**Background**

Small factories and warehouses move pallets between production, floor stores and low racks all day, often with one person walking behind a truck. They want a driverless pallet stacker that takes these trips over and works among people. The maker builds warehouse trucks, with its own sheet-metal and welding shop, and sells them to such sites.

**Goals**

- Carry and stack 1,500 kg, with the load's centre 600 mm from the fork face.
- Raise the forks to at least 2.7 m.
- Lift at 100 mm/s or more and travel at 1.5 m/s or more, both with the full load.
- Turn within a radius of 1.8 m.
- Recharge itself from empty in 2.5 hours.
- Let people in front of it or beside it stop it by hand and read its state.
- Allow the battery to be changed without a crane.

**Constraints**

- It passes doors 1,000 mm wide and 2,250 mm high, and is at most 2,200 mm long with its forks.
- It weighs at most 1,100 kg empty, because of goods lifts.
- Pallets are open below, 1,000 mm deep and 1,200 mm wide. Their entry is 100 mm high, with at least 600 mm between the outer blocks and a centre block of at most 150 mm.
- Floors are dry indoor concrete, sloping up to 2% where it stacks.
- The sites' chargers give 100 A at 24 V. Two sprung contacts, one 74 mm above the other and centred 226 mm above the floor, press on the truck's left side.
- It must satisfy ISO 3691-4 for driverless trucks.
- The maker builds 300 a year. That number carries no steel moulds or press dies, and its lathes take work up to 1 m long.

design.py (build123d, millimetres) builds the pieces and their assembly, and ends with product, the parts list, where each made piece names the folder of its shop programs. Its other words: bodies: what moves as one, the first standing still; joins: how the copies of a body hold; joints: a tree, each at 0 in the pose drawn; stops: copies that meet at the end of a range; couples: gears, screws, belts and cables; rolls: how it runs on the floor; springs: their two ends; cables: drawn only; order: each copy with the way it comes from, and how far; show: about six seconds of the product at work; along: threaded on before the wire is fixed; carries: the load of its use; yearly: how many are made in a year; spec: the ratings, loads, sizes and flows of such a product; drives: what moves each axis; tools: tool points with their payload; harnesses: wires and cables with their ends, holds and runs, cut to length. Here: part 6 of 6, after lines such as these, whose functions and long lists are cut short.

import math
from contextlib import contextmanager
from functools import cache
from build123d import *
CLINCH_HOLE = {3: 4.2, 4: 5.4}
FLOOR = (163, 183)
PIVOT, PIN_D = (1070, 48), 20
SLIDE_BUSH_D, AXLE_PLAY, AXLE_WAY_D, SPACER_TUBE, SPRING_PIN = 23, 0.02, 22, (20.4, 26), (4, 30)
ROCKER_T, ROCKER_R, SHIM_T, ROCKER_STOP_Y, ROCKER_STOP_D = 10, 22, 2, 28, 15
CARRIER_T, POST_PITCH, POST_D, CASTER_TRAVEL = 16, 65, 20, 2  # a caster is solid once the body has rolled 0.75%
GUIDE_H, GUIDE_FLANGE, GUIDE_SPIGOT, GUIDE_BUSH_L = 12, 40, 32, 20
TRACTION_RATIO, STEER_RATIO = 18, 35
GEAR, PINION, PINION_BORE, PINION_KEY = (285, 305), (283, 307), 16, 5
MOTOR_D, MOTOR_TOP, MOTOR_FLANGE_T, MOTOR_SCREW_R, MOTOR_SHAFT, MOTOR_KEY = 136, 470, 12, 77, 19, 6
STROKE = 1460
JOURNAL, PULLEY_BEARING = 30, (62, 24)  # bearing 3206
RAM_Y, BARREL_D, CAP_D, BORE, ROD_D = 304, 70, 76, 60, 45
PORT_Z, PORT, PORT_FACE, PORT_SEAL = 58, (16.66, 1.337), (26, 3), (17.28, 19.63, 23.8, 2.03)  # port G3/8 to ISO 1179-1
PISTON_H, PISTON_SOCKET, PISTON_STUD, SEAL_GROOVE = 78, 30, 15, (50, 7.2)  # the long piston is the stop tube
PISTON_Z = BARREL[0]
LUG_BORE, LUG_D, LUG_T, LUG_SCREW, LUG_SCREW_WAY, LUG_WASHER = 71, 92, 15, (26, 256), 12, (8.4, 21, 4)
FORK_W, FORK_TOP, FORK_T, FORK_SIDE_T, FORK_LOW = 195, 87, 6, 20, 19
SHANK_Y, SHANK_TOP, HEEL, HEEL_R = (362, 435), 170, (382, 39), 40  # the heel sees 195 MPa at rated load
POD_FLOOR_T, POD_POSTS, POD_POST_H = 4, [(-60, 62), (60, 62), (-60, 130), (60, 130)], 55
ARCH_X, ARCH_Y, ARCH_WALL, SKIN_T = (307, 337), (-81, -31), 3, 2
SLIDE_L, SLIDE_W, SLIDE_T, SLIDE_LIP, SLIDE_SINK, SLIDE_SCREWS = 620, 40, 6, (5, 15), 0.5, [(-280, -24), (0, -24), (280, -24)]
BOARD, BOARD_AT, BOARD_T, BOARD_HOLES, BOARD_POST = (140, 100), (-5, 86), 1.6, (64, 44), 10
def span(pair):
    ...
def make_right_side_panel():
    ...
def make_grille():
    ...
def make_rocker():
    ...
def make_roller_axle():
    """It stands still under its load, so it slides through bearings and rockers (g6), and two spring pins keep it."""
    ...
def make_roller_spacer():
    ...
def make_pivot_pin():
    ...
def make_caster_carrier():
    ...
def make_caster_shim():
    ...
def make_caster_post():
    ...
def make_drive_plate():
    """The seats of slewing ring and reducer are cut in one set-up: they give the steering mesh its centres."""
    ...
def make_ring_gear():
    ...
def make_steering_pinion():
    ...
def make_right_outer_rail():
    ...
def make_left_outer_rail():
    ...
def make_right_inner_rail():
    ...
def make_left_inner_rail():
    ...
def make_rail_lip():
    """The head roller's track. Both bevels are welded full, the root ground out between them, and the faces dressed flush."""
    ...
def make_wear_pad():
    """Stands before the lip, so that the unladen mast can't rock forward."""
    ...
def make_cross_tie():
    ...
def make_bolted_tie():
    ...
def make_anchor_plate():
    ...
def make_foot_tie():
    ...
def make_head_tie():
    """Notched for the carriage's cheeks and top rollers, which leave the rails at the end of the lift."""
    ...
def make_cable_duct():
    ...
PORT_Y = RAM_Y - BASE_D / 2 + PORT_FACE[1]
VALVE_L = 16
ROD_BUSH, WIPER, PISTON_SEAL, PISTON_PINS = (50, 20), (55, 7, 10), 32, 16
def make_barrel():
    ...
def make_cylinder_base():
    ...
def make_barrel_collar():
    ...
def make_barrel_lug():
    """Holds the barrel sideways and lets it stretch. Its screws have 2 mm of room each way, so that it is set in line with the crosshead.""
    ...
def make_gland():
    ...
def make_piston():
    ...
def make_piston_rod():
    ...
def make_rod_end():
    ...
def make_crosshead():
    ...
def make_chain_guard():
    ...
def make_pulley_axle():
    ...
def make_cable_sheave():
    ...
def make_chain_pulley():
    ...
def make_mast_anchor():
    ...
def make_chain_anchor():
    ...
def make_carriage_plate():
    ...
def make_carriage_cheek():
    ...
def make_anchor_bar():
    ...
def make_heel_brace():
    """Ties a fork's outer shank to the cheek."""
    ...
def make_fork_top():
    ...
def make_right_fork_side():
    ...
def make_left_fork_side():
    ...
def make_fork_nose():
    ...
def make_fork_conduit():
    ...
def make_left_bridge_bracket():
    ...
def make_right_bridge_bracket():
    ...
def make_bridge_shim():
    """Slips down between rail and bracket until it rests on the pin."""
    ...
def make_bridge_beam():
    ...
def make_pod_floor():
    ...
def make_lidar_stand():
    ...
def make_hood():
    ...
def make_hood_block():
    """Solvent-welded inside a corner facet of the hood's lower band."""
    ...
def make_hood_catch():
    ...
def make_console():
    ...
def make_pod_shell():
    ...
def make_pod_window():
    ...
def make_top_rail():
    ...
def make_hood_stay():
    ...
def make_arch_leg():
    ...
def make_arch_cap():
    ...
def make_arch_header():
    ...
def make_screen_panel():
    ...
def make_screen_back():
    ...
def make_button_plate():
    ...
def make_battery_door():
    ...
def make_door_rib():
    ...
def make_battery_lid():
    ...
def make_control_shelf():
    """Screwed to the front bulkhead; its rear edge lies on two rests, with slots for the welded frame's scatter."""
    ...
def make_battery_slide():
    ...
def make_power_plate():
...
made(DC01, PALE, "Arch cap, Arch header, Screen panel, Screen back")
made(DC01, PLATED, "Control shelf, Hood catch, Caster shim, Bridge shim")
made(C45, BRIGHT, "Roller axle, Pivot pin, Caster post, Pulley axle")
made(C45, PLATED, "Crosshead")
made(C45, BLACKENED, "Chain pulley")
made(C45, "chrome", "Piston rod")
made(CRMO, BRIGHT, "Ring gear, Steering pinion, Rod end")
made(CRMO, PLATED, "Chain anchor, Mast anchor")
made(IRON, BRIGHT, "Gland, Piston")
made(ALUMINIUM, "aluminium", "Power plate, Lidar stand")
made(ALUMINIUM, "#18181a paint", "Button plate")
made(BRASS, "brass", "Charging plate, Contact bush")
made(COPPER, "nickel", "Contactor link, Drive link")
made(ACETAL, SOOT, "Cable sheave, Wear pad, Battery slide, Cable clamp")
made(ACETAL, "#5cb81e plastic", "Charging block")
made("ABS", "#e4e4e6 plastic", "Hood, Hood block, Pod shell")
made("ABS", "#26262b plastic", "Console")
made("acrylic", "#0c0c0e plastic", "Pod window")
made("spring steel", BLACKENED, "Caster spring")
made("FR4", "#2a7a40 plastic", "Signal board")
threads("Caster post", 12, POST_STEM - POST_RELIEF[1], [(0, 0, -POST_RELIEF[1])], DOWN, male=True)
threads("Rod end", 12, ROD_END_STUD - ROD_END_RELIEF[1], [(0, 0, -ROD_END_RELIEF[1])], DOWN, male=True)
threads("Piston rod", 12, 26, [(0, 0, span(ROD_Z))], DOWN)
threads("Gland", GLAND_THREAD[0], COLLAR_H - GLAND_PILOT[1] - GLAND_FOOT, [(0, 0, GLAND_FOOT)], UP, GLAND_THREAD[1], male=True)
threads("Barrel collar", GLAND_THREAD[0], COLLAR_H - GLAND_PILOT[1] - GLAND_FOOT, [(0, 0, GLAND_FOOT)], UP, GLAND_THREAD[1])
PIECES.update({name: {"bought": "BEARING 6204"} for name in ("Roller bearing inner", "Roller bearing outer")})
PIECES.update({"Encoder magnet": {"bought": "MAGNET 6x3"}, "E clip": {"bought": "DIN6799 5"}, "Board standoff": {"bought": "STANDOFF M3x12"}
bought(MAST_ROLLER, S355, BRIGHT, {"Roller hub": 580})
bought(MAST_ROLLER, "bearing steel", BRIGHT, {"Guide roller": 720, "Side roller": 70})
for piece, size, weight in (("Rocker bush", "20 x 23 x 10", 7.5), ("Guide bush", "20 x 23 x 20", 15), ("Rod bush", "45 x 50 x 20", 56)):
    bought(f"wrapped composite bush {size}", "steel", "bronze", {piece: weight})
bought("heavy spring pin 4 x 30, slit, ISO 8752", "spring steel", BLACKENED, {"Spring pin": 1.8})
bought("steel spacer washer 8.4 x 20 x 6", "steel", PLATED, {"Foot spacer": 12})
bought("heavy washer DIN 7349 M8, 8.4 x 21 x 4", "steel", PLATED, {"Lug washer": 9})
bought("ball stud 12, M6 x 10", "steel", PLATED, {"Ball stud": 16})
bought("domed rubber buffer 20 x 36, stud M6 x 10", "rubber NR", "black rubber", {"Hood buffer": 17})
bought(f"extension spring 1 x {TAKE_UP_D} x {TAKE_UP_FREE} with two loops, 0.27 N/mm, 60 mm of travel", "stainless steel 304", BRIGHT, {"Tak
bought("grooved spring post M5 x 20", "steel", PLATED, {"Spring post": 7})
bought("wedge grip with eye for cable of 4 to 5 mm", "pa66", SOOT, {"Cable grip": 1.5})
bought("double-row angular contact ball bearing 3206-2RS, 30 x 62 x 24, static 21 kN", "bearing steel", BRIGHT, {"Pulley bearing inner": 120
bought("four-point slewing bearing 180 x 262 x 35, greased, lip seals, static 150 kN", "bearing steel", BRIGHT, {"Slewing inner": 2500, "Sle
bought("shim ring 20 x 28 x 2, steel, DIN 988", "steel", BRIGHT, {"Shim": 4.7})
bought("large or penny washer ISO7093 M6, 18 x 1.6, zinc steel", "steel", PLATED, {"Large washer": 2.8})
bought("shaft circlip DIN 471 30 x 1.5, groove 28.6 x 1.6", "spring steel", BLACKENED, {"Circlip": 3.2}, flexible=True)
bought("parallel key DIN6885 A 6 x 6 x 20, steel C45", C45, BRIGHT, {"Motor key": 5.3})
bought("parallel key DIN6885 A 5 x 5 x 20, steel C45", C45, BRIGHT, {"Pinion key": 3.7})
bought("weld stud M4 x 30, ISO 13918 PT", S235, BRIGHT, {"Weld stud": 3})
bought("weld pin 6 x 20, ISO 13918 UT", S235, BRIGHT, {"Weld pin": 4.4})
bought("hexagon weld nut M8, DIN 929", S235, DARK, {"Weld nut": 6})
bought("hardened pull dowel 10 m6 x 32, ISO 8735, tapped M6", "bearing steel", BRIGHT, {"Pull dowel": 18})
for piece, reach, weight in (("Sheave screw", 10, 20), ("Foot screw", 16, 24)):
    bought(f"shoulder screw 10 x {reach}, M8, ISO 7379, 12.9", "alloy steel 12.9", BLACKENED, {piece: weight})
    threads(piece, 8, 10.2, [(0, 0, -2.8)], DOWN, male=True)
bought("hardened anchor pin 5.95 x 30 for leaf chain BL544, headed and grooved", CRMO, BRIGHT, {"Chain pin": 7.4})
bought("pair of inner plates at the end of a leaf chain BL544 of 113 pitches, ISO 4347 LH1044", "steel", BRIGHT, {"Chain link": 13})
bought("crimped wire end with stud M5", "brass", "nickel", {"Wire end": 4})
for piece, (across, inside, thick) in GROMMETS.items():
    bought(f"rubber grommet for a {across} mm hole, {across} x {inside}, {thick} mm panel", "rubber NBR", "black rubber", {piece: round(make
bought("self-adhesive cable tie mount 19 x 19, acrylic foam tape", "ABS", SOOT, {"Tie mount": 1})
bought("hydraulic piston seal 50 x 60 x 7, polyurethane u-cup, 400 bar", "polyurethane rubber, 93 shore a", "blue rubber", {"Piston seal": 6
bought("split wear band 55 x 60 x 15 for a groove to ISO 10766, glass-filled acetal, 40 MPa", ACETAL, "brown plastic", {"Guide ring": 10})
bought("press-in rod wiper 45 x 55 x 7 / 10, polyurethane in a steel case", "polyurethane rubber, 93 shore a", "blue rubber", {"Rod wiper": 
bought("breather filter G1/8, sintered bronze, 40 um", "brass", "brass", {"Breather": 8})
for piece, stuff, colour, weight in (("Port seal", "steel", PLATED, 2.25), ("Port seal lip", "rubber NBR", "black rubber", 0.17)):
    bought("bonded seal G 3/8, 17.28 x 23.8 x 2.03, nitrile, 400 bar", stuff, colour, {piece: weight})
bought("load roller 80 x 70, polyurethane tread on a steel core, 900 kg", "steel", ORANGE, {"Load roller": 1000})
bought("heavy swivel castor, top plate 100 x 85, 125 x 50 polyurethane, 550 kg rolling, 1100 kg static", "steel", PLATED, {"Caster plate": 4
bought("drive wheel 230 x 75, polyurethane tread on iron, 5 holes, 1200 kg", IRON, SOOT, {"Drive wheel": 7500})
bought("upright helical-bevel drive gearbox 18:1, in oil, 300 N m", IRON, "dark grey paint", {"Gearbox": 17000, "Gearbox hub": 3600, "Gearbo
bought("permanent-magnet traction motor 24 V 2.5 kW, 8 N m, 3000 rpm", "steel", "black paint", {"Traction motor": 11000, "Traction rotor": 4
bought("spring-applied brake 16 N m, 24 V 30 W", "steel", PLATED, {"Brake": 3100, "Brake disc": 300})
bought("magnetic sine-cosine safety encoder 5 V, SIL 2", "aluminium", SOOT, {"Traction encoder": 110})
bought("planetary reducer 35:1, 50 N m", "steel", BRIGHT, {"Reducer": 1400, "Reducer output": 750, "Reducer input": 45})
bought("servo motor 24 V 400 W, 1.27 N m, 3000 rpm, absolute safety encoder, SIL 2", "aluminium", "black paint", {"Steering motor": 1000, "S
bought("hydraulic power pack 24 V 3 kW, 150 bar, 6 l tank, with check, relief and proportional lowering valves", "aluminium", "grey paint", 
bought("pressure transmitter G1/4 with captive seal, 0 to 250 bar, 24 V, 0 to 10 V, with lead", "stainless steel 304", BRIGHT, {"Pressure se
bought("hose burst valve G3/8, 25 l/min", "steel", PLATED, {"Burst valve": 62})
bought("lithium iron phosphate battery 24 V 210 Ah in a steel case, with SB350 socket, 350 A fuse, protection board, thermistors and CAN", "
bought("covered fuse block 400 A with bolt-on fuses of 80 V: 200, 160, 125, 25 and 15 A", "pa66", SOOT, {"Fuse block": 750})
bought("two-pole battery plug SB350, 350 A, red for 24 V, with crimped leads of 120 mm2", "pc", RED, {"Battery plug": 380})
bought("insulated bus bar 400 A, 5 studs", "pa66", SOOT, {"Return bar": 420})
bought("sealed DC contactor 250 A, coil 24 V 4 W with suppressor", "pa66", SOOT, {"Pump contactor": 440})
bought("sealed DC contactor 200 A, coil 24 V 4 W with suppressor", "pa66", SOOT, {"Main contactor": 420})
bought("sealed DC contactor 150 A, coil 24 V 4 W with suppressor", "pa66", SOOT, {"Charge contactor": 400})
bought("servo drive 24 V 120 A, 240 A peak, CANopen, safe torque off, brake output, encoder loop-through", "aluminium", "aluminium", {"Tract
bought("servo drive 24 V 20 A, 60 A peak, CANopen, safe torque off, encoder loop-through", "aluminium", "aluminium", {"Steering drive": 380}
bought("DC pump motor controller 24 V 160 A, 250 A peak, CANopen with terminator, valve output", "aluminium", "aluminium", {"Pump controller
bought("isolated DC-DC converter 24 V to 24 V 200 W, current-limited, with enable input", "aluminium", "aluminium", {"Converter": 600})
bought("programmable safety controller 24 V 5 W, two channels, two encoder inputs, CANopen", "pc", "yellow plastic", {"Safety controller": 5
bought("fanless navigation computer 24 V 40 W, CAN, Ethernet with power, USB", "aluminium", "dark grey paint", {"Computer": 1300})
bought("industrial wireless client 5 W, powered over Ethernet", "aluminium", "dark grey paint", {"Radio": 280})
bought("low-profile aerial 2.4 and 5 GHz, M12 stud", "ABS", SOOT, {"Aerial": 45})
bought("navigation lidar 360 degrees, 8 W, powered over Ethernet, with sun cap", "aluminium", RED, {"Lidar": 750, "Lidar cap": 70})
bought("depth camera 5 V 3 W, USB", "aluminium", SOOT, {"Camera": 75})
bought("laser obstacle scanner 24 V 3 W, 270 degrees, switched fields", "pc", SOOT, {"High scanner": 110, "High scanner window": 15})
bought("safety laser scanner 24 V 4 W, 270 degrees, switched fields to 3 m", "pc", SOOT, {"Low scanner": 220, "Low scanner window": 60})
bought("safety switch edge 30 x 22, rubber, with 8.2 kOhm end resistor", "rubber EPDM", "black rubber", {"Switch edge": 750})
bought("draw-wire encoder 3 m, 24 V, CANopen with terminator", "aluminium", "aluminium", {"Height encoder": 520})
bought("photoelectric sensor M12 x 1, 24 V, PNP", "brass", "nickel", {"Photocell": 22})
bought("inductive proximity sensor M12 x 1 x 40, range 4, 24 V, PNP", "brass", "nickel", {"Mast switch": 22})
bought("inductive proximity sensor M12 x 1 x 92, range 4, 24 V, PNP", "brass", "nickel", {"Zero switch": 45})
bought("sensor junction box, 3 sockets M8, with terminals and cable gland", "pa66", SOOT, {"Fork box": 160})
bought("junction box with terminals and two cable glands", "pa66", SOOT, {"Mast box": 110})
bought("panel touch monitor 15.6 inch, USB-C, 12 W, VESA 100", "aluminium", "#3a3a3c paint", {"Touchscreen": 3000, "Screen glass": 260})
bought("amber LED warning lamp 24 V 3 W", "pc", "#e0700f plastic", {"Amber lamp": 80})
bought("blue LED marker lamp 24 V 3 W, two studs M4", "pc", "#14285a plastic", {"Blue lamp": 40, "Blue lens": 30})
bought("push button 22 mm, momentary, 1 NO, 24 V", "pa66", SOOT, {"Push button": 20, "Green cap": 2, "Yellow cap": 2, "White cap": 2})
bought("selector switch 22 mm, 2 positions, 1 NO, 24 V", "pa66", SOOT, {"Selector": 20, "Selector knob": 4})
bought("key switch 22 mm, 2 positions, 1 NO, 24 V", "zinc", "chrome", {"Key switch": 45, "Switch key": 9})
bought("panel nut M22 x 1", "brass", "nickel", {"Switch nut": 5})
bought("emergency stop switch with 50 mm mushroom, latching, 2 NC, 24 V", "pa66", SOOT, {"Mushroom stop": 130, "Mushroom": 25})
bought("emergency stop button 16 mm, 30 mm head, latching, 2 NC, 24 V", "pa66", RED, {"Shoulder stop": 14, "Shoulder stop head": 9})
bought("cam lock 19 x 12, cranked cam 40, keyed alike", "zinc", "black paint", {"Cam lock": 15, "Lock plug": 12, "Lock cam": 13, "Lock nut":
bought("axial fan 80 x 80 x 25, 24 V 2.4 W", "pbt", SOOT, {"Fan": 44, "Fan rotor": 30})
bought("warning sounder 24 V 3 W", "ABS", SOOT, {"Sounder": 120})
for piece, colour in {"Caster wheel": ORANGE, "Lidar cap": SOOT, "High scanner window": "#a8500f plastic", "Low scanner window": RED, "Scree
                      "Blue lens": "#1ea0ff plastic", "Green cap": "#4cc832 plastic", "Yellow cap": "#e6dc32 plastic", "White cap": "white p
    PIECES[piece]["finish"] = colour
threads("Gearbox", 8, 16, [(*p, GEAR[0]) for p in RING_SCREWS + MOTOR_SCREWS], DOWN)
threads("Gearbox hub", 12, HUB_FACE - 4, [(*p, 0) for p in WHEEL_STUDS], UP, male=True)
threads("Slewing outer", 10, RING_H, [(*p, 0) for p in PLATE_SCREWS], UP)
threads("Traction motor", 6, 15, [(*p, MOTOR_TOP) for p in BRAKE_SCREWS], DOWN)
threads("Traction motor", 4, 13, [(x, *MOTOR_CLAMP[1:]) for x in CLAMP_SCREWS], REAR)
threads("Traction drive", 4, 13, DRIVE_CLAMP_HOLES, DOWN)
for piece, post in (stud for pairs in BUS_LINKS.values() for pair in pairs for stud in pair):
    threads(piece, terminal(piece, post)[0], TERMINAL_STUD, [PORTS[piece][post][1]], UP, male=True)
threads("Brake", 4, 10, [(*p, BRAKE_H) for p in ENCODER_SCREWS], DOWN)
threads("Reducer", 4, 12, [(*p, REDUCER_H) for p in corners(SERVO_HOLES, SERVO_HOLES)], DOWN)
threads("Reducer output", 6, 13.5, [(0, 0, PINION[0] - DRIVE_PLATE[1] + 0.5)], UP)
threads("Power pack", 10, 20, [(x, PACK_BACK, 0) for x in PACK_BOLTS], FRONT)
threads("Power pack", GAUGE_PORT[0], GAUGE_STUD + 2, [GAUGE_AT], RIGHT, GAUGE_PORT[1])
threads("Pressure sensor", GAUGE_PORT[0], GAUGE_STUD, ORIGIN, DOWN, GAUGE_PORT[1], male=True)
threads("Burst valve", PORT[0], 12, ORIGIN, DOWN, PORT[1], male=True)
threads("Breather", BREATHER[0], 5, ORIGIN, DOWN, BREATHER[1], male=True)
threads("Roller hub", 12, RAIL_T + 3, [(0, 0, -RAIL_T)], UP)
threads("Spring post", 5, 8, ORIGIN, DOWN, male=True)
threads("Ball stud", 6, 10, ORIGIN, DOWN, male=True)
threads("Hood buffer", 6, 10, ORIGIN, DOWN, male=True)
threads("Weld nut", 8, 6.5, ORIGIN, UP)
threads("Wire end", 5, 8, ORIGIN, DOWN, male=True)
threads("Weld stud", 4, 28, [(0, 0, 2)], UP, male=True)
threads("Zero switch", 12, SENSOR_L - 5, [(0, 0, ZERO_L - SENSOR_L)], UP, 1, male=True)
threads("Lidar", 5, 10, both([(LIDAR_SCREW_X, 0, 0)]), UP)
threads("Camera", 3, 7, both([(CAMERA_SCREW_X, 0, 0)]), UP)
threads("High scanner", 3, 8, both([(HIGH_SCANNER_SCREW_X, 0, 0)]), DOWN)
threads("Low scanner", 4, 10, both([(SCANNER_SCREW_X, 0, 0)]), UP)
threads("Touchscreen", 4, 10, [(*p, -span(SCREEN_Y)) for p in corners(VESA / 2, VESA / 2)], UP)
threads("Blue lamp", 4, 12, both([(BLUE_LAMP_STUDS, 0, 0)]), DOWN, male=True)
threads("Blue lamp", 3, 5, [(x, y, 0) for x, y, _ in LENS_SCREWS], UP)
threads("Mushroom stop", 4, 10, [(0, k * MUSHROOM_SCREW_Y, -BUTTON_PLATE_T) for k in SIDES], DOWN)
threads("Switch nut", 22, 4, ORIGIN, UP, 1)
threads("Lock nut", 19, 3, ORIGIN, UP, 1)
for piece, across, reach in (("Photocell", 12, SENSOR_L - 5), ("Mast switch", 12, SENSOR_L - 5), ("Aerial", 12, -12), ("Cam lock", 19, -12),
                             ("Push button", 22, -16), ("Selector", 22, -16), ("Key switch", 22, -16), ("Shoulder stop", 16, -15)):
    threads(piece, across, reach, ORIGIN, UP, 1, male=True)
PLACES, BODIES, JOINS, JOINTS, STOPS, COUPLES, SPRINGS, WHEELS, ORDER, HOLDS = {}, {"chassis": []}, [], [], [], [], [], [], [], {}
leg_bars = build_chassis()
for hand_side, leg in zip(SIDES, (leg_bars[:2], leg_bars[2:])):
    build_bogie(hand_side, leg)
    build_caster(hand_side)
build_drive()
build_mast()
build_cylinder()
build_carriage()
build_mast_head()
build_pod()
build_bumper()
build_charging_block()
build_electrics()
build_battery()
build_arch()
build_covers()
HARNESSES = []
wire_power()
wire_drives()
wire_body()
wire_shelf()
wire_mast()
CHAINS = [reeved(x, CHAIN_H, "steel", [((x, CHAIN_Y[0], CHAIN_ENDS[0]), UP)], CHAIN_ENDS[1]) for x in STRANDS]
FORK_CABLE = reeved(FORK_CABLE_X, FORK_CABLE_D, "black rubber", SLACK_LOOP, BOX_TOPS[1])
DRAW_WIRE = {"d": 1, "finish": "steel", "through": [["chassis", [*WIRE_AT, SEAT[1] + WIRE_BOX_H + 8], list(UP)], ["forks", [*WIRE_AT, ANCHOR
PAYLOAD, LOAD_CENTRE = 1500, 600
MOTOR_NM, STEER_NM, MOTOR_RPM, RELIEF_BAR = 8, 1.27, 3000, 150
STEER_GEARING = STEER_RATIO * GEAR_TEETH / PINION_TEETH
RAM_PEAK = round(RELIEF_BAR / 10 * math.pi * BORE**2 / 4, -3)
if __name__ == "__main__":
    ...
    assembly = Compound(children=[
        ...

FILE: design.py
        *[at * make_weld_stud() for at in PLACES["Weld stud"]],  # Weld stud
        *[at * hex_ring(8, 14, 6.5) for at in PLACES["Weld nut"]],  # Weld nut
        *[at * make_grille() for at in PLACES["Grille"]],  # Grille
        *[at * make_right_side_panel() for at in PLACES["Right side panel"]],  # Right side panel
        *[at * make_grommet("Plate grommet") for at in PLACES["Plate grommet"]],  # Plate grommet
        *[at * make_grommet("Bulkhead grommet") for at in PLACES["Bulkhead grommet"]],  # Bulkhead grommet
        *[at * make_tie_mount() for at in PLACES["Tie mount"]],  # Tie mount
        *[at * make_rocker() for at in PLACES["Rocker"]],  # Rocker
        *[at * make_slit_sleeve(PIN_D, SLIDE_BUSH_D, ROCKER_T) for at in PLACES["Rocker bush"]],  # Rocker bush
        *[at * make_roller_axle() for at in PLACES["Roller axle"]],  # Roller axle
        *[at * make_ring(PIN_D + 0.1, 28, SHIM_T) for at in PLACES["Shim"]],  # Shim
        *[at * make_load_roller() for at in PLACES["Load roller"]],  # Load roller
        *[at * make_ring(28.6 + RACE_GAP, *ROLLER_BEARING) for at in PLACES["Roller bearing outer"]],  # Roller bearing outer
        *[at * make_ring(PIN_D, 28.6, ROLLER_BEARING[1]) for at in PLACES["Roller bearing inner"]],  # Roller bearing inner
        *[at * make_roller_spacer() for at in PLACES["Roller spacer"]],  # Roller spacer
        *[at * make_slit_sleeve(2.4, *SPRING_PIN) for at in PLACES["Spring pin"]],  # Spring pin
        *[at * make_pivot_pin() for at in PLACES["Pivot pin"]],  # Pivot pin
        *[at * make_set_screw(8, 12) for at in PLACES["Set screw M8x12"]],  # Set screw M8x12
        *[at * make_pull_dowel() for at in PLACES["Pull dowel"]],  # Pull dowel
        *[at * make_slit_sleeve(POST_D, SLIDE_BUSH_D, GUIDE_BUSH_L) for at in PLACES["Guide bush"]],  # Guide bush
        *[at * make_caster_carrier() for at in PLACES["Caster carrier"]],  # Caster carrier
        *[at * make_caster_shim() for at in PLACES["Caster shim"]],  # Caster shim
        *[at * make_bolt(8, 20) for at in PLACES["Bolt M8x20"]],  # Bolt M8x20
        *[at * make_caster_plate() for at in PLACES["Caster plate"]],  # Caster plate
        *[at * make_caster_fork() for at in PLACES["Caster fork"]],  # Caster fork
        *[at * make_caster_wheel() for at in PLACES["Caster wheel"]],  # Caster wheel
        *[at * make_bolt(8, 16) for at in PLACES["Bolt M8x16"]],  # Bolt M8x16
        *[at * make_caster_spring() for at in PLACES["Caster spring"]],  # Caster spring
        *[at * make_caster_post() for at in PLACES["Caster post"]],  # Caster post
        *[at * make_gearbox() for at in PLACES["Gearbox"]],  # Gearbox
        *[at * make_gearbox_hub() for at in PLACES["Gearbox hub"]],  # Gearbox hub
        *[at * make_gearbox_shaft() for at in PLACES["Gearbox shaft"]],  # Gearbox shaft
        *[at * make_gearbox_input() for at in PLACES["Gearbox input"]],  # Gearbox input
        *[at * make_drive_wheel() for at in PLACES["Drive wheel"]],  # Drive wheel
        *[at * make_nut(12) for at in PLACES["Nut M12"]],  # Nut M12
        *[at * make_ring_gear() for at in PLACES["Ring gear"]],  # Ring gear
        *[at * make_slewing_inner() for at in PLACES["Slewing inner"]],  # Slewing inner
        *[at * make_slewing_outer() for at in PLACES["Slewing outer"]],  # Slewing outer
        *[at * make_cap_screw(8, 55) for at in PLACES["Cap screw M8x55"]],  # Cap screw M8x55
        *[at * make_drive_plate() for at in PLACES["Drive plate"]],  # Drive plate
        *[at * make_reducer() for at in PLACES["Reducer"]],  # Reducer
        *[at * make_reducer_output() for at in PLACES["Reducer output"]],  # Reducer output
        *[at * make_reducer_input() for at in PLACES["Reducer input"]],  # Reducer input
        *[at * make_cap_screw(6, 20) for at in PLACES["Cap screw M6x20"]],  # Cap screw M6x20
        *[at * make_steering_motor() for at in PLACES["Steering motor"]],  # Steering motor
        *[at * make_steering_rotor() for at in PLACES["Steering rotor"]],  # Steering rotor
        *[at * make_key(PINION_KEY) for at in PLACES["Pinion key"]],  # Pinion key
        *[at * make_cap_screw(4, 16) for at in PLACES["Cap screw M4x16"]],  # Cap screw M4x16
        *[at * make_sensor(ZERO_L) for at in PLACES["Zero switch"]],  # Zero switch
        *[at * make_thin_nut(12) for at in PLACES["Thin nut M12x1"]],  # Thin nut M12x1
        *[at * make_cap_screw(10, 35) for at in PLACES["Cap screw M10x35"]],  # Cap screw M10x35
        *[at * make_steering_pinion() for at in PLACES["Steering pinion"]],  # Steering pinion
        *[at * make_ring(6.4, 18, WASHER_T) for at in PLACES["Large washer"]],  # Large washer
        *[at * make_button_screw(6, 12) for at in PLACES["Button screw M6x12"]],  # Button screw M6x12
        *[at * make_traction_motor() for at in PLACES["Traction motor"]],  # Traction motor
        *[at * make_traction_rotor() for at in PLACES["Traction rotor"]],  # Traction rotor
        *[at * make_key(MOTOR_KEY) for at in PLACES["Motor key"]],  # Motor key
        *[at * make_brake() for at in PLACES["Brake"]],  # Brake
        *[at * make_brake_disc() for at in PLACES["Brake disc"]],  # Brake disc
        *[at * make_cap_screw(6, 60) for at in PLACES["Cap screw M6x60"]],  # Cap screw M6x60
        *[at * make_dowel(6, 3) for at in PLACES["Encoder magnet"]],  # Encoder magnet
        *[at * make_traction_encoder() for at in PLACES["Traction encoder"]],  # Traction encoder
        *[at * make_cap_screw(4, 12) for at in PLACES["Cap screw M4x12"]],  # Cap screw M4x12
        *[at * make_cable_clamp() for at in PLACES["Cable clamp"]],  # Cable clamp
        *[at * make_cap_screw(4, 30) for at in PLACES["Cap screw M4x30"]],  # Cap screw M4x30
        *[at * make_cap_screw(8, 25) for at in PLACES["Cap screw M8x25"]],  # Cap screw M8x25
        *[at * make_cap_screw(12, 40) for at in PLACES["Cap screw M12x40"]],  # Cap screw M12x40
        *[at * make_left_outer_rail() for at in PLACES["Left outer rail"]],  # Left outer rail
        *[at * make_right_outer_rail() for at in PLACES["Right outer rail"]],  # Right outer rail
        *[at * make_bolted_tie() for at in PLACES["Bolted tie"]],  # Bolted tie
        *[at * make_cross_tie() for at in PLACES["Cross tie"]],  # Cross tie
        *[at * make_anchor_plate() for at in PLACES["Anchor plate"]],  # Anchor plate
        *[at * make_cable_duct() for at in PLACES["Cable duct"]],  # Cable duct
        *[at * make_dowel(10, 20) for at in PLACES["Dowel 10x20"]],  # Dowel 10x20
        *[at * make_dowel(10, 24) for at in PLACES["Dowel 10x24"]],  # Dowel 10x24
        *[at * make_mast_box() for at in PLACES["Mast box"]],  # Mast box
        *[at * make_cap_screw(5, 12) for at in PLACES["Cap screw M5x12"]],  # Cap screw M5x12
        *[at * make_spring_post() for at in PLACES["Spring post"]],  # Spring post
        *[at * make_take_up_spring() for at in PLACES["Take-up spring"]],  # Take-up spring
        *[at * make_cable_grip() for at in PLACES["Cable grip"]],  # Cable grip
        *[at * make_bolt(16, 40) for at in PLACES["Bolt M16x40"]],  # Bolt M16x40
        *[at * make_sensor(SENSOR_L) for at in PLACES["Mast switch"]],  # Mast switch
        *[at * make_height_encoder() for at in PLACES["Height encoder"]],  # Height encoder
        *[at * make_cap_screw(6, 16) for at in PLACES["Cap screw M6x16"]],  # Cap screw M6x16
        *[at * make_cylinder_base() for at in PLACES["Cylinder base"]],  # Cylinder base
        *[at * make_barrel() for at in PLACES["Barrel"]],  # Barrel
        *[at * make_barrel_collar() for at in PLACES["Barrel collar"]],  # Barrel collar
        *[at * make_barrel_lug() for at in PLACES["Barrel lug"]],  # Barrel lug
        *[at * make_ring(*LUG_WASHER) for at in PLACES["Lug washer"]],  # Lug washer
        *[at * make_piston_rod() for at in PLACES["Piston rod"]],  # Piston rod
        *[at * make_rod_end() for at in PLACES["Rod end"]],  # Rod end
        *[at * make_set_screw(12, 35) for at in PLACES["Set screw M12x35"]],  # Set screw M12x35
        *[at * make_piston() for at in PLACES["Piston"]],  # Piston
        *[at * make_seal(SEAL_GROOVE[0], BORE) for at in PLACES["Piston seal"]],  # Piston seal
        *[at * make_guide_ring() for at in PLACES["Guide ring"]],  # Guide ring
        *[at * make_gland() for at in PLACES["Gland"]],  # Gland
        *[at * make_slit_sleeve(ROD_D + 0.06, *ROD_BUSH) for at in PLACES["Rod bush"]],  # Rod bush
        *[at * make_wiper() for at in PLACES["Rod wiper"]],  # Rod wiper
        *[at * make_ring(*PORT_SEAL[1:]) for at in PLACES["Port seal"]],  # Port seal
        *[at * make_port_seal_lip() for at in PLACES["Port seal lip"]],  # Port seal lip
        *[at * make_burst_valve() for at in PLACES["Burst valve"]],  # Burst valve
        *[at * make_shoulder_screw(16) for at in PLACES["Foot screw"]],  # Foot screw
        *[at * make_breather() for at in PLACES["Breather"]],  # Breather
        *[at * make_chain_anchor() for at in PLACES["Chain anchor"]],  # Chain anchor
        *[at * make_mast_anchor() for at in PLACES["Mast anchor"]],  # Mast anchor
        *[at * make_chain_link() for at in PLACES["Chain link"]],  # Chain link
        *[at * make_chain_pin() for at in PLACES["Chain pin"]],  # Chain pin
        *[at * make_e_clip() for at in PLACES["E clip"]],  # E clip
        *[at * make_nut(16) for at in PLACES["Nut M16"]],  # Nut M16
        *[at * make_thin_nut(16) for at in PLACES["Thin nut M16"]],  # Thin nut M16
        *[at * make_left_inner_rail() for at in PLACES["Left inner rail"]],  # Left inner rail
        *[at * make_right_inner_rail() for at in PLACES["Right inner rail"]],  # Right inner rail
        *[at * make_foot_tie() for at in PLACES["Foot tie"]],  # Foot tie
        *[at * make_rail_lip() for at in PLACES["Rail lip"]],  # Rail lip
        *[at * make_wear_pad() for at in PLACES["Wear pad"]],  # Wear pad
        *[at * make_roller_hub() for at in PLACES["Roller hub"]],  # Roller hub
        *[at * make_guide_roller() for at in PLACES["Guide roller"]],  # Guide roller
        *[at * make_side_roller() for at in PLACES["Side roller"]],  # Side roller
        *[at * make_circlip() for at in PLACES["Circlip"]],  # Circlip
        *[at * make_carriage_plate() for at in PLACES["Carriage plate"]],  # Carriage plate
        *[at * make_fork_top() for at in PLACES["Fork top"]],  # Fork top
        *[at * make_fork_conduit() for at in PLACES["Fork conduit"]],  # Fork conduit
        *[at * make_left_fork_side() for at in PLACES["Left fork side"]],  # Left fork side
        *[at * make_right_fork_side() for at in PLACES["Right fork side"]],  # Right fork side
        *[at * make_fork_nose() for at in PLACES["Fork nose"]],  # Fork nose
        *[at * make_anchor_bar() for at in PLACES["Anchor bar"]],  # Anchor bar
        *[at * make_carriage_cheek() for at in PLACES["Carriage cheek"]],  # Carriage cheek
        *[at * make_heel_brace() for at in PLACES["Heel brace"]],  # Heel brace
        *[at * make_sensor(SENSOR_L) for at in PLACES["Photocell"]],  # Photocell
        *[at * make_fork_box() for at in PLACES["Fork box"]],  # Fork box
        *[at * make_wire_end() for at in PLACES["Wire end"]],  # Wire end
        *[at * make_crosshead() for at in PLACES["Crosshead"]],  # Crosshead
        *[at * make_pulley_axle() for at in PLACES["Pulley axle"]],  # Pulley axle
        *[at * make_chain_pulley() for at in PLACES["Chain pulley"]],  # Chain pulley
        *[at * make_ring(42.1, *PULLEY_BEARING) for at in PLACES["Pulley bearing outer"]],  # Pulley bearing outer
        *[at * make_ring(JOURNAL, 42, PULLEY_BEARING[1]) for at in PLACES["Pulley bearing inner"]],  # Pulley bearing inner
        *[at * make_cable_sheave() for at in PLACES["Cable sheave"]],  # Cable sheave
        *[at * make_shoulder_screw(10) for at in PLACES["Sheave screw"]],  # Sheave screw
        *[at * make_chain_guard() for at in PLACES["Chain guard"]],  # Chain guard
        *[at * make_head_tie() for at in PLACES["Head tie"]],  # Head tie
        *[at * make_cap_screw(10, 55) for at in PLACES["Cap screw M10x55"]],  # Cap screw M10x55
        *[at * make_cap_screw(8, 35) for at in PLACES["Cap screw M8x35"]],  # Cap screw M8x35
        *[at * make_bridge_beam() for at in PLACES["Bridge beam"]],  # Bridge beam
        *[at * make_bridge_shim() for at in PLACES["Bridge shim"]],  # Bridge shim
        *[at * make_left_bridge_bracket() for at in PLACES["Left bridge bracket"]],  # Left bridge bracket
        *[at * make_right_bridge_bracket() for at in PLACES["Right bridge bracket"]],  # Right bridge bracket
        *[at * make_cap_screw(12, 25) for at in PLACES["Cap screw M12x25"]],  # Cap screw M12x25
        *[at * make_pod_floor() for at in PLACES["Pod floor"]],  # Pod floor
        *[at * make_high_scanner() for at in PLACES["High scanner"]],  # High scanner
        *[at * make_ring(30, 48, span(HIGH_WINDOW)) for at in PLACES["High scanner window"]],  # High scanner window
        *[at * make_cap_screw(3, 10) for at in PLACES["Cap screw M3x10"]],  # Cap screw M3x10
        *[at * make_standoff(4, POD_POST_H) for at in PLACES["Standoff M4x55"]],  # Standoff M4x55
        *[at * make_button_screw(4, 10) for at in PLACES["Button screw M4x10"]],  # Button screw M4x10
        *[at * make_lidar_stand() for at in PLACES["Lidar stand"]],  # Lidar stand
        *[at * make_lidar() for at in PLACES["Lidar"]],  # Lidar
        *[at * make_camera() for at in PLACES["Camera"]],  # Camera
        *[at * make_cap_screw(3, 8) for at in PLACES["Cap screw M3x8"]],  # Cap screw M3x8
        *[at * make_button_screw(5, 10) for at in PLACES["Button screw M5x10"]],  # Button screw M5x10
        *[at * make_bumper_apron() for at in PLACES["Bumper apron"]],  # Bumper apron
        *[at * make_bumper_rim() for at in PLACES["Bumper rim"]],  # Bumper rim
        *[at * make_skirt_wall() for at in PLACES["Skirt wall"]],  # Skirt wall
        *[at * make_skirt_brow() for at in PLACES["Skirt brow"]],  # Skirt brow
        *[at * make_skirt_ledge() for at in PLACES["Skirt ledge"]],  # Skirt ledge
        *[at * make_grommet("Skirt grommet") for at in PLACES["Skirt grommet"]],  # Skirt grommet
        *[at * make_switch_edge() for at in PLACES["Switch edge"]],  # Switch edge
        *[at * make_low_scanner() for at in PLACES["Low scanner"]],  # Low scanner
        *[at * make_low_scanner_window() for at in PLACES["Low scanner window"]],  # Low scanner window
        *[at * make_set_screw(5, 8) for at in PLACES["Set screw M5x8"]],  # Set screw M5x8
        *[at * make_button_screw(6, 16) for at in PLACES["Button screw M6x16"]],  # Button screw M6x16
        *[at * make_left_bumper_angle() for at in PLACES["Left bumper angle"]],  # Left bumper angle
        *[at * make_right_bumper_angle() for at in PLACES["Right bumper angle"]],  # Right bumper angle
        *[at * make_button_screw(6, 10) for at in PLACES["Button screw M6x10"]],  # Button screw M6x10
        *[at * make_charging_block() for at in PLACES["Charging block"]],  # Charging block
        *[at * make_contact_bush() for at in PLACES["Contact bush"]],  # Contact bush
        *[at * make_charging_plate() for at in PLACES["Charging plate"]],  # Charging plate
        *[at * make_sunk_screw(6, 35) for at in PLACES["Sunk screw M6x35"]],  # Sunk screw M6x35
        *[at * make_nut(6) for at in PLACES["Nut M6"]],  # Nut M6
        *[at * make_standoff(6, 30, 10) for at in PLACES["Standoff M6x30"]],  # Standoff M6x30
        *[at * make_cap_screw(4, 20) for at in PLACES["Cap screw M4x20"]],  # Cap screw M4x20
        *[at * make_sounder() for at in PLACES["Sounder"]],  # Sounder
        *[at * make_nut(4) for at in PLACES["Nut M4"]],  # Nut M4
        *[at * make_fan() for at in PLACES["Fan"]],  # Fan
        *[at * make_fan_rotor() for at in PLACES["Fan rotor"]],  # Fan rotor
        *[at * make_power_pack() for at in PLACES["Power pack"]],  # Power pack
        *[at * make_bolt(10, 30) for at in PLACES["Bolt M10x30"]],  # Bolt M10x30
        *[at * make_pressure_sensor() for at in PLACES["Pressure sensor"]],  # Pressure sensor
        *[at * make_battery_slide() for at in PLACES["Battery slide"]],  # Battery slide
        *[at * make_sunk_screw(6, 16) for at in PLACES["Sunk screw M6x16"]],  # Sunk screw M6x16
        *[at * make_control_shelf() for at in PLACES["Control shelf"]],  # Control shelf
        *[at * make_clinch_nut(4) for at in PLACES["Clinch nut M4"]],  # Clinch nut M4
        *[at * make_ring(3, CLINCH_HOLE[3], SKIN_T + BOARD_POST) for at in PLACES["Board standoff"]],  # Board standoff
        *[at * make_grommet("Shelf grommet") for at in PLACES["Shelf grommet"]],  # Shelf grommet
        *[at * make_unit("Converter") for at in PLACES["Converter"]],  # Converter
        *[at * make_unit("Safety controller") for at in PLACES["Safety controller"]],  # Safety controller
        *[at * make_unit("Computer") for at in PLACES["Computer"]],  # Computer
        *[at * make_unit("Radio") for at in PLACES["Radio"]],  # Radio
        *[at * make_signal_board() for at in PLACES["Signal board"]],  # Signal board
        *[at * make_battery() for at in PLACES["Battery"]],  # Battery
        *[at * make_battery_plug() for at in PLACES["Battery plug"]],  # Battery plug
        *[at * make_ring(8.4, 20, SLIDE_T) for at in PLACES["Foot spacer"]],  # Foot spacer
        *[at * make_bolt(8, 25) for at in PLACES["Bolt M8x25"]],  # Bolt M8x25
        *[at * make_power_plate() for at in PLACES["Power plate"]],  # Power plate
        *[at * make_unit("Fuse block") for at in PLACES["Fuse block"]],  # Fuse block
        *[at * make_unit("Return bar") for at in PLACES["Return bar"]],  # Return bar
        *[at * make_unit("Charge contactor") for at in PLACES["Charge contactor"]],  # Charge contactor
        *[at * make_unit("Pump contactor") for at in PLACES["Pump contactor"]],  # Pump contactor
        *[at * make_unit("Main contactor") for at in PLACES["Main contactor"]],  # Main contactor
        *[at * make_contactor_link() for at in PLACES["Contactor link"]],  # Contactor link
        *[at * make_drive_link() for at in PLACES["Drive link"]],  # Drive link
        *[at * make_nut(8) for at in PLACES["Nut M8"]],  # Nut M8
        *[at * make_traction_drive() for at in PLACES["Traction drive"]],  # Traction drive
        *[at * make_unit("Steering drive") for at in PLACES["Steering drive"]],  # Steering drive
        *[at * make_unit("Pump controller") for at in PLACES["Pump controller"]],  # Pump controller
        *[at * make_hood_catch() for at in PLACES["Hood catch"]],  # Hood catch
        *[at * make_grommet("Catch grommet") for at in PLACES["Catch grommet"]],  # Catch grommet
        *[at * make_top_rail() for at in PLACES["Top rail"]],  # Top rail
        *[at * make_hood_buffer() for at in PLACES["Hood buffer"]],  # Hood buffer
        *[at * make_hood_stay() for at in PLACES["Hood stay"]],  # Hood stay

        *[at * make_arch_leg() for at in PLACES["Arch leg"]],  # Arch leg
        *[at * make_screen_panel() for at in PLACES["Screen panel"]],  # Screen panel
        *[at * make_arch_cap() for at in PLACES["Arch cap"]],  # Arch cap
        *[at * make_arch_header() for at in PLACES["Arch header"]],  # Arch header
        *[at * make_grommet("Leg grommet") for at in PLACES["Leg grommet"]],  # Leg grommet
        *[at * make_touchscreen() for at in PLACES["Touchscreen"]],  # Touchscreen
        *[at * make_screen_glass() for at in PLACES["Screen glass"]],  # Screen glass
        *[at * make_screen_back() for at in PLACES["Screen back"]],  # Screen back
        *[at * make_standoff(6, 48, 10) for at in PLACES["Standoff M6x48"]],  # Standoff M6x48
        *[at * make_pod_shell() for at in PLACES["Pod shell"]],  # Pod shell
        *[at * make_pod_window() for at in PLACES["Pod window"]],  # Pod window
        *[at * make_lidar_cap() for at in PLACES["Lidar cap"]],  # Lidar cap
        *[at * make_hood() for at in PLACES["Hood"]],  # Hood
        *[at * make_hood_block() for at in PLACES["Hood block"]],  # Hood block
        *[at * make_ball_stud() for at in PLACES["Ball stud"]],  # Ball stud
        *[at * make_blue_lamp() for at in PLACES["Blue lamp"]],  # Blue lamp
        *[at * make_blue_lens() for at in PLACES["Blue lens"]],  # Blue lens
        *[at * make_button_screw(3, 10) for at in PLACES["Button screw M3x10"]],  # Button screw M3x10
        *[at * make_shoulder_stop() for at in PLACES["Shoulder stop"]],  # Shoulder stop
        *[at * make_knob(30, 22, 2) for at in PLACES["Shoulder stop head"]],  # Shoulder stop head
        *[at * make_thin_nut(16) for at in PLACES["Thin nut M16x1"]],  # Thin nut M16x1
        *[at * make_amber_lamp() for at in PLACES["Amber lamp"]],  # Amber lamp
        *[at * make_console() for at in PLACES["Console"]],  # Console
        *[at * make_button_plate() for at in PLACES["Button plate"]],  # Button plate
        *[at * make_switch_barrel() for at in PLACES["Push button"]],  # Push button
        *[at * make_knob(27, 5) for at in PLACES["Green cap"]],  # Green cap
        *[at * make_switch_barrel() for at in PLACES["Selector"]],  # Selector
        *[at * make_turn_knob(7, 14) for at in PLACES["Selector knob"]],  # Selector knob
        *[at * make_knob(27, 5) for at in PLACES["Yellow cap"]],  # Yellow cap
        *[at * make_switch_barrel() for at in PLACES["Key switch"]],  # Key switch
        *[at * make_turn_knob(2.4, 24) for at in PLACES["Switch key"]],  # Switch key
        *[at * make_knob(20, 3) for at in PLACES["White cap"]],  # White cap
        *[at * hex_ring(22, 25, 4) for at in PLACES["Switch nut"]],  # Switch nut
        *[at * make_mushroom_stop() for at in PLACES["Mushroom stop"]],  # Mushroom stop
        *[at * make_button_screw(4, 12) for at in PLACES["Button screw M4x12"]],  # Button screw M4x12
        *[at * make_knob(50, 40, 20) for at in PLACES["Mushroom"]],  # Mushroom
        *[at * make_battery_door() for at in PLACES["Battery door"]],  # Battery door
        *[at * make_door_rib() for at in PLACES["Door rib"]],  # Door rib
        *[at * make_dowel(6, span(FLOOR)) for at in PLACES["Weld pin"]],  # Weld pin
        *[at * make_cam_lock() for at in PLACES["Cam lock"]],  # Cam lock
        *[at * make_lock_plug() for at in PLACES["Lock plug"]],  # Lock plug
        *[at * hex_ring(19, 22, 3) for at in PLACES["Lock nut"]],  # Lock nut
        *[at * make_lock_cam() for at in PLACES["Lock cam"]],  # Lock cam
        *[at * make_battery_lid() for at in PLACES["Battery lid"]],  # Battery lid
        *[at * make_aerial() for at in PLACES["Aerial"]],  # Aerial
    ])

product = {
    "name": "Driverless pallet stacker 1500",
    "yearly": 300,
    "pieces": PIECES,
    "bodies": BODIES,
    "joins": JOINS,
    "joints": JOINTS,
    "stops": STOPS,
    "couples": COUPLES,
    "springs": SPRINGS,
    "drives": [
        {"joint": "traction", "by": ["Traction motor-1", "Traction rotor-1"], "rated": round(0.94 * MOTOR_NM * TRACTION_RATIO),
         "peak": round(2 * 0.94 * MOTOR_NM * TRACTION_RATIO), "speed": round(6 * MOTOR_RPM / TRACTION_RATIO), "brake": True},
        {"joint": "steering", "by": ["Steering motor-1", "Steering rotor-1"], "rated": round(0.9 * STEER_NM * STEER_GEARING),
         "peak": round(2 * 0.9 * STEER_NM * STEER_GEARING), "speed": 80},
        # 3 kW raise the laden ram at 58 mm/s and the empty one at 85; what holds it is the power pack's check valve, not a brake
        {"joint": "ram", "by": ["Cylinder base-1", "Piston-1"], "rated": 36000, "peak": RAM_PEAK, "speed": 85, "brake": True},
    ],
    "tools": [{"on": "Carriage plate-1", "at": [0, SHANK_Y[1] + LOAD_CENTRE, FORK_TOP], "payload_kg": PAYLOAD}],
    "carries": [{"on": ["Fork top-1", "Fork top-2"], "newtons": round(9.81 * PAYLOAD)}],
    "rolls": {"along": [0, 1, 0], "wheels": WHEELS, "driven_by": "traction"},
    # Battery rail, 24 V 210 Ah, 309 A with everything at work, through the battery's 350 A fuse and the SB350 plug to the fuse block:
    #   160 A fuse -> link -> main contactor -> link -> traction drive (120 A) -> traction motor, brake and encoder
    #   200 A fuse -> link -> pump contactor -> pump controller (160 A) -> pump motor and lowering valve;
    #     its pressure sensor weighs the load, so that an overload isn't lifted and a heavy load is raised only at a stand
    #   125 A fuse <- link <- charge contactor <- charging plates (100 A), dead until the truck has docked
    #   25 A fuse -> steering drive (20 A) -> steering motor and its encoder; 15 A fuse -> converter (9 A), which the key switch enables
    # Control rail, 24 V 8 A from the converter, 5.6 A in all, through four fuses on the signal board:
    #   5 A -> computer (2.8 A) -> lidar and radio (Ethernet with power), camera and touchscreen (USB)
    #   2 A -> lamps, fan, sounder, charge contactor, height encoder (1.3 A); 2 A -> the board and the drives' logic (0.5 A), with CAN
    #   2 A -> safety controller (1 A) <- three stop buttons, switch edge, both scanners, mast switches, zero switch, traction and steering encoders;
    #     -> main and pump contactors, the drives' two enable lines, and the scanners' field for the speed and the steering angle.
    #     It caps travel at 1.5 m/s, and at 0.3 m/s forks first or with the forks above 430 mm
    "cables": [*CHAINS, FORK_CABLE, DRAW_WIRE],
    "harnesses": HARNESSES,
    "order": ORDER,
    "show": [{"move": {"traction": -360}, "seconds": 1.2}, {"move": {"ram": 100}, "seconds": 0.6}, {"move": {"traction": 0}, "seconds": 1.2},
             {"move": {"steering": 90}, "seconds": 0.7}, {"move": {"steering": 0}, "seconds": 0.7},
             {"move": {"ram": STROKE}, "seconds": 2}, {"move": {"ram": 0}, "seconds": 1.6}],
    "spec": {"grams": 995000, "size": [None, 890, 2020], "volts": 24,
             "loads": [{"in": "Barrel-1", "bar": RELIEF_BAR}],
             "flows": [{"of": "oil", "bar": RELIEF_BAR, "in": [0, PORT_Y - VALVE_L, PORT_Z], "out": [0, RAM_Y, PISTON_Z - 1], "bore": 6}]},
}
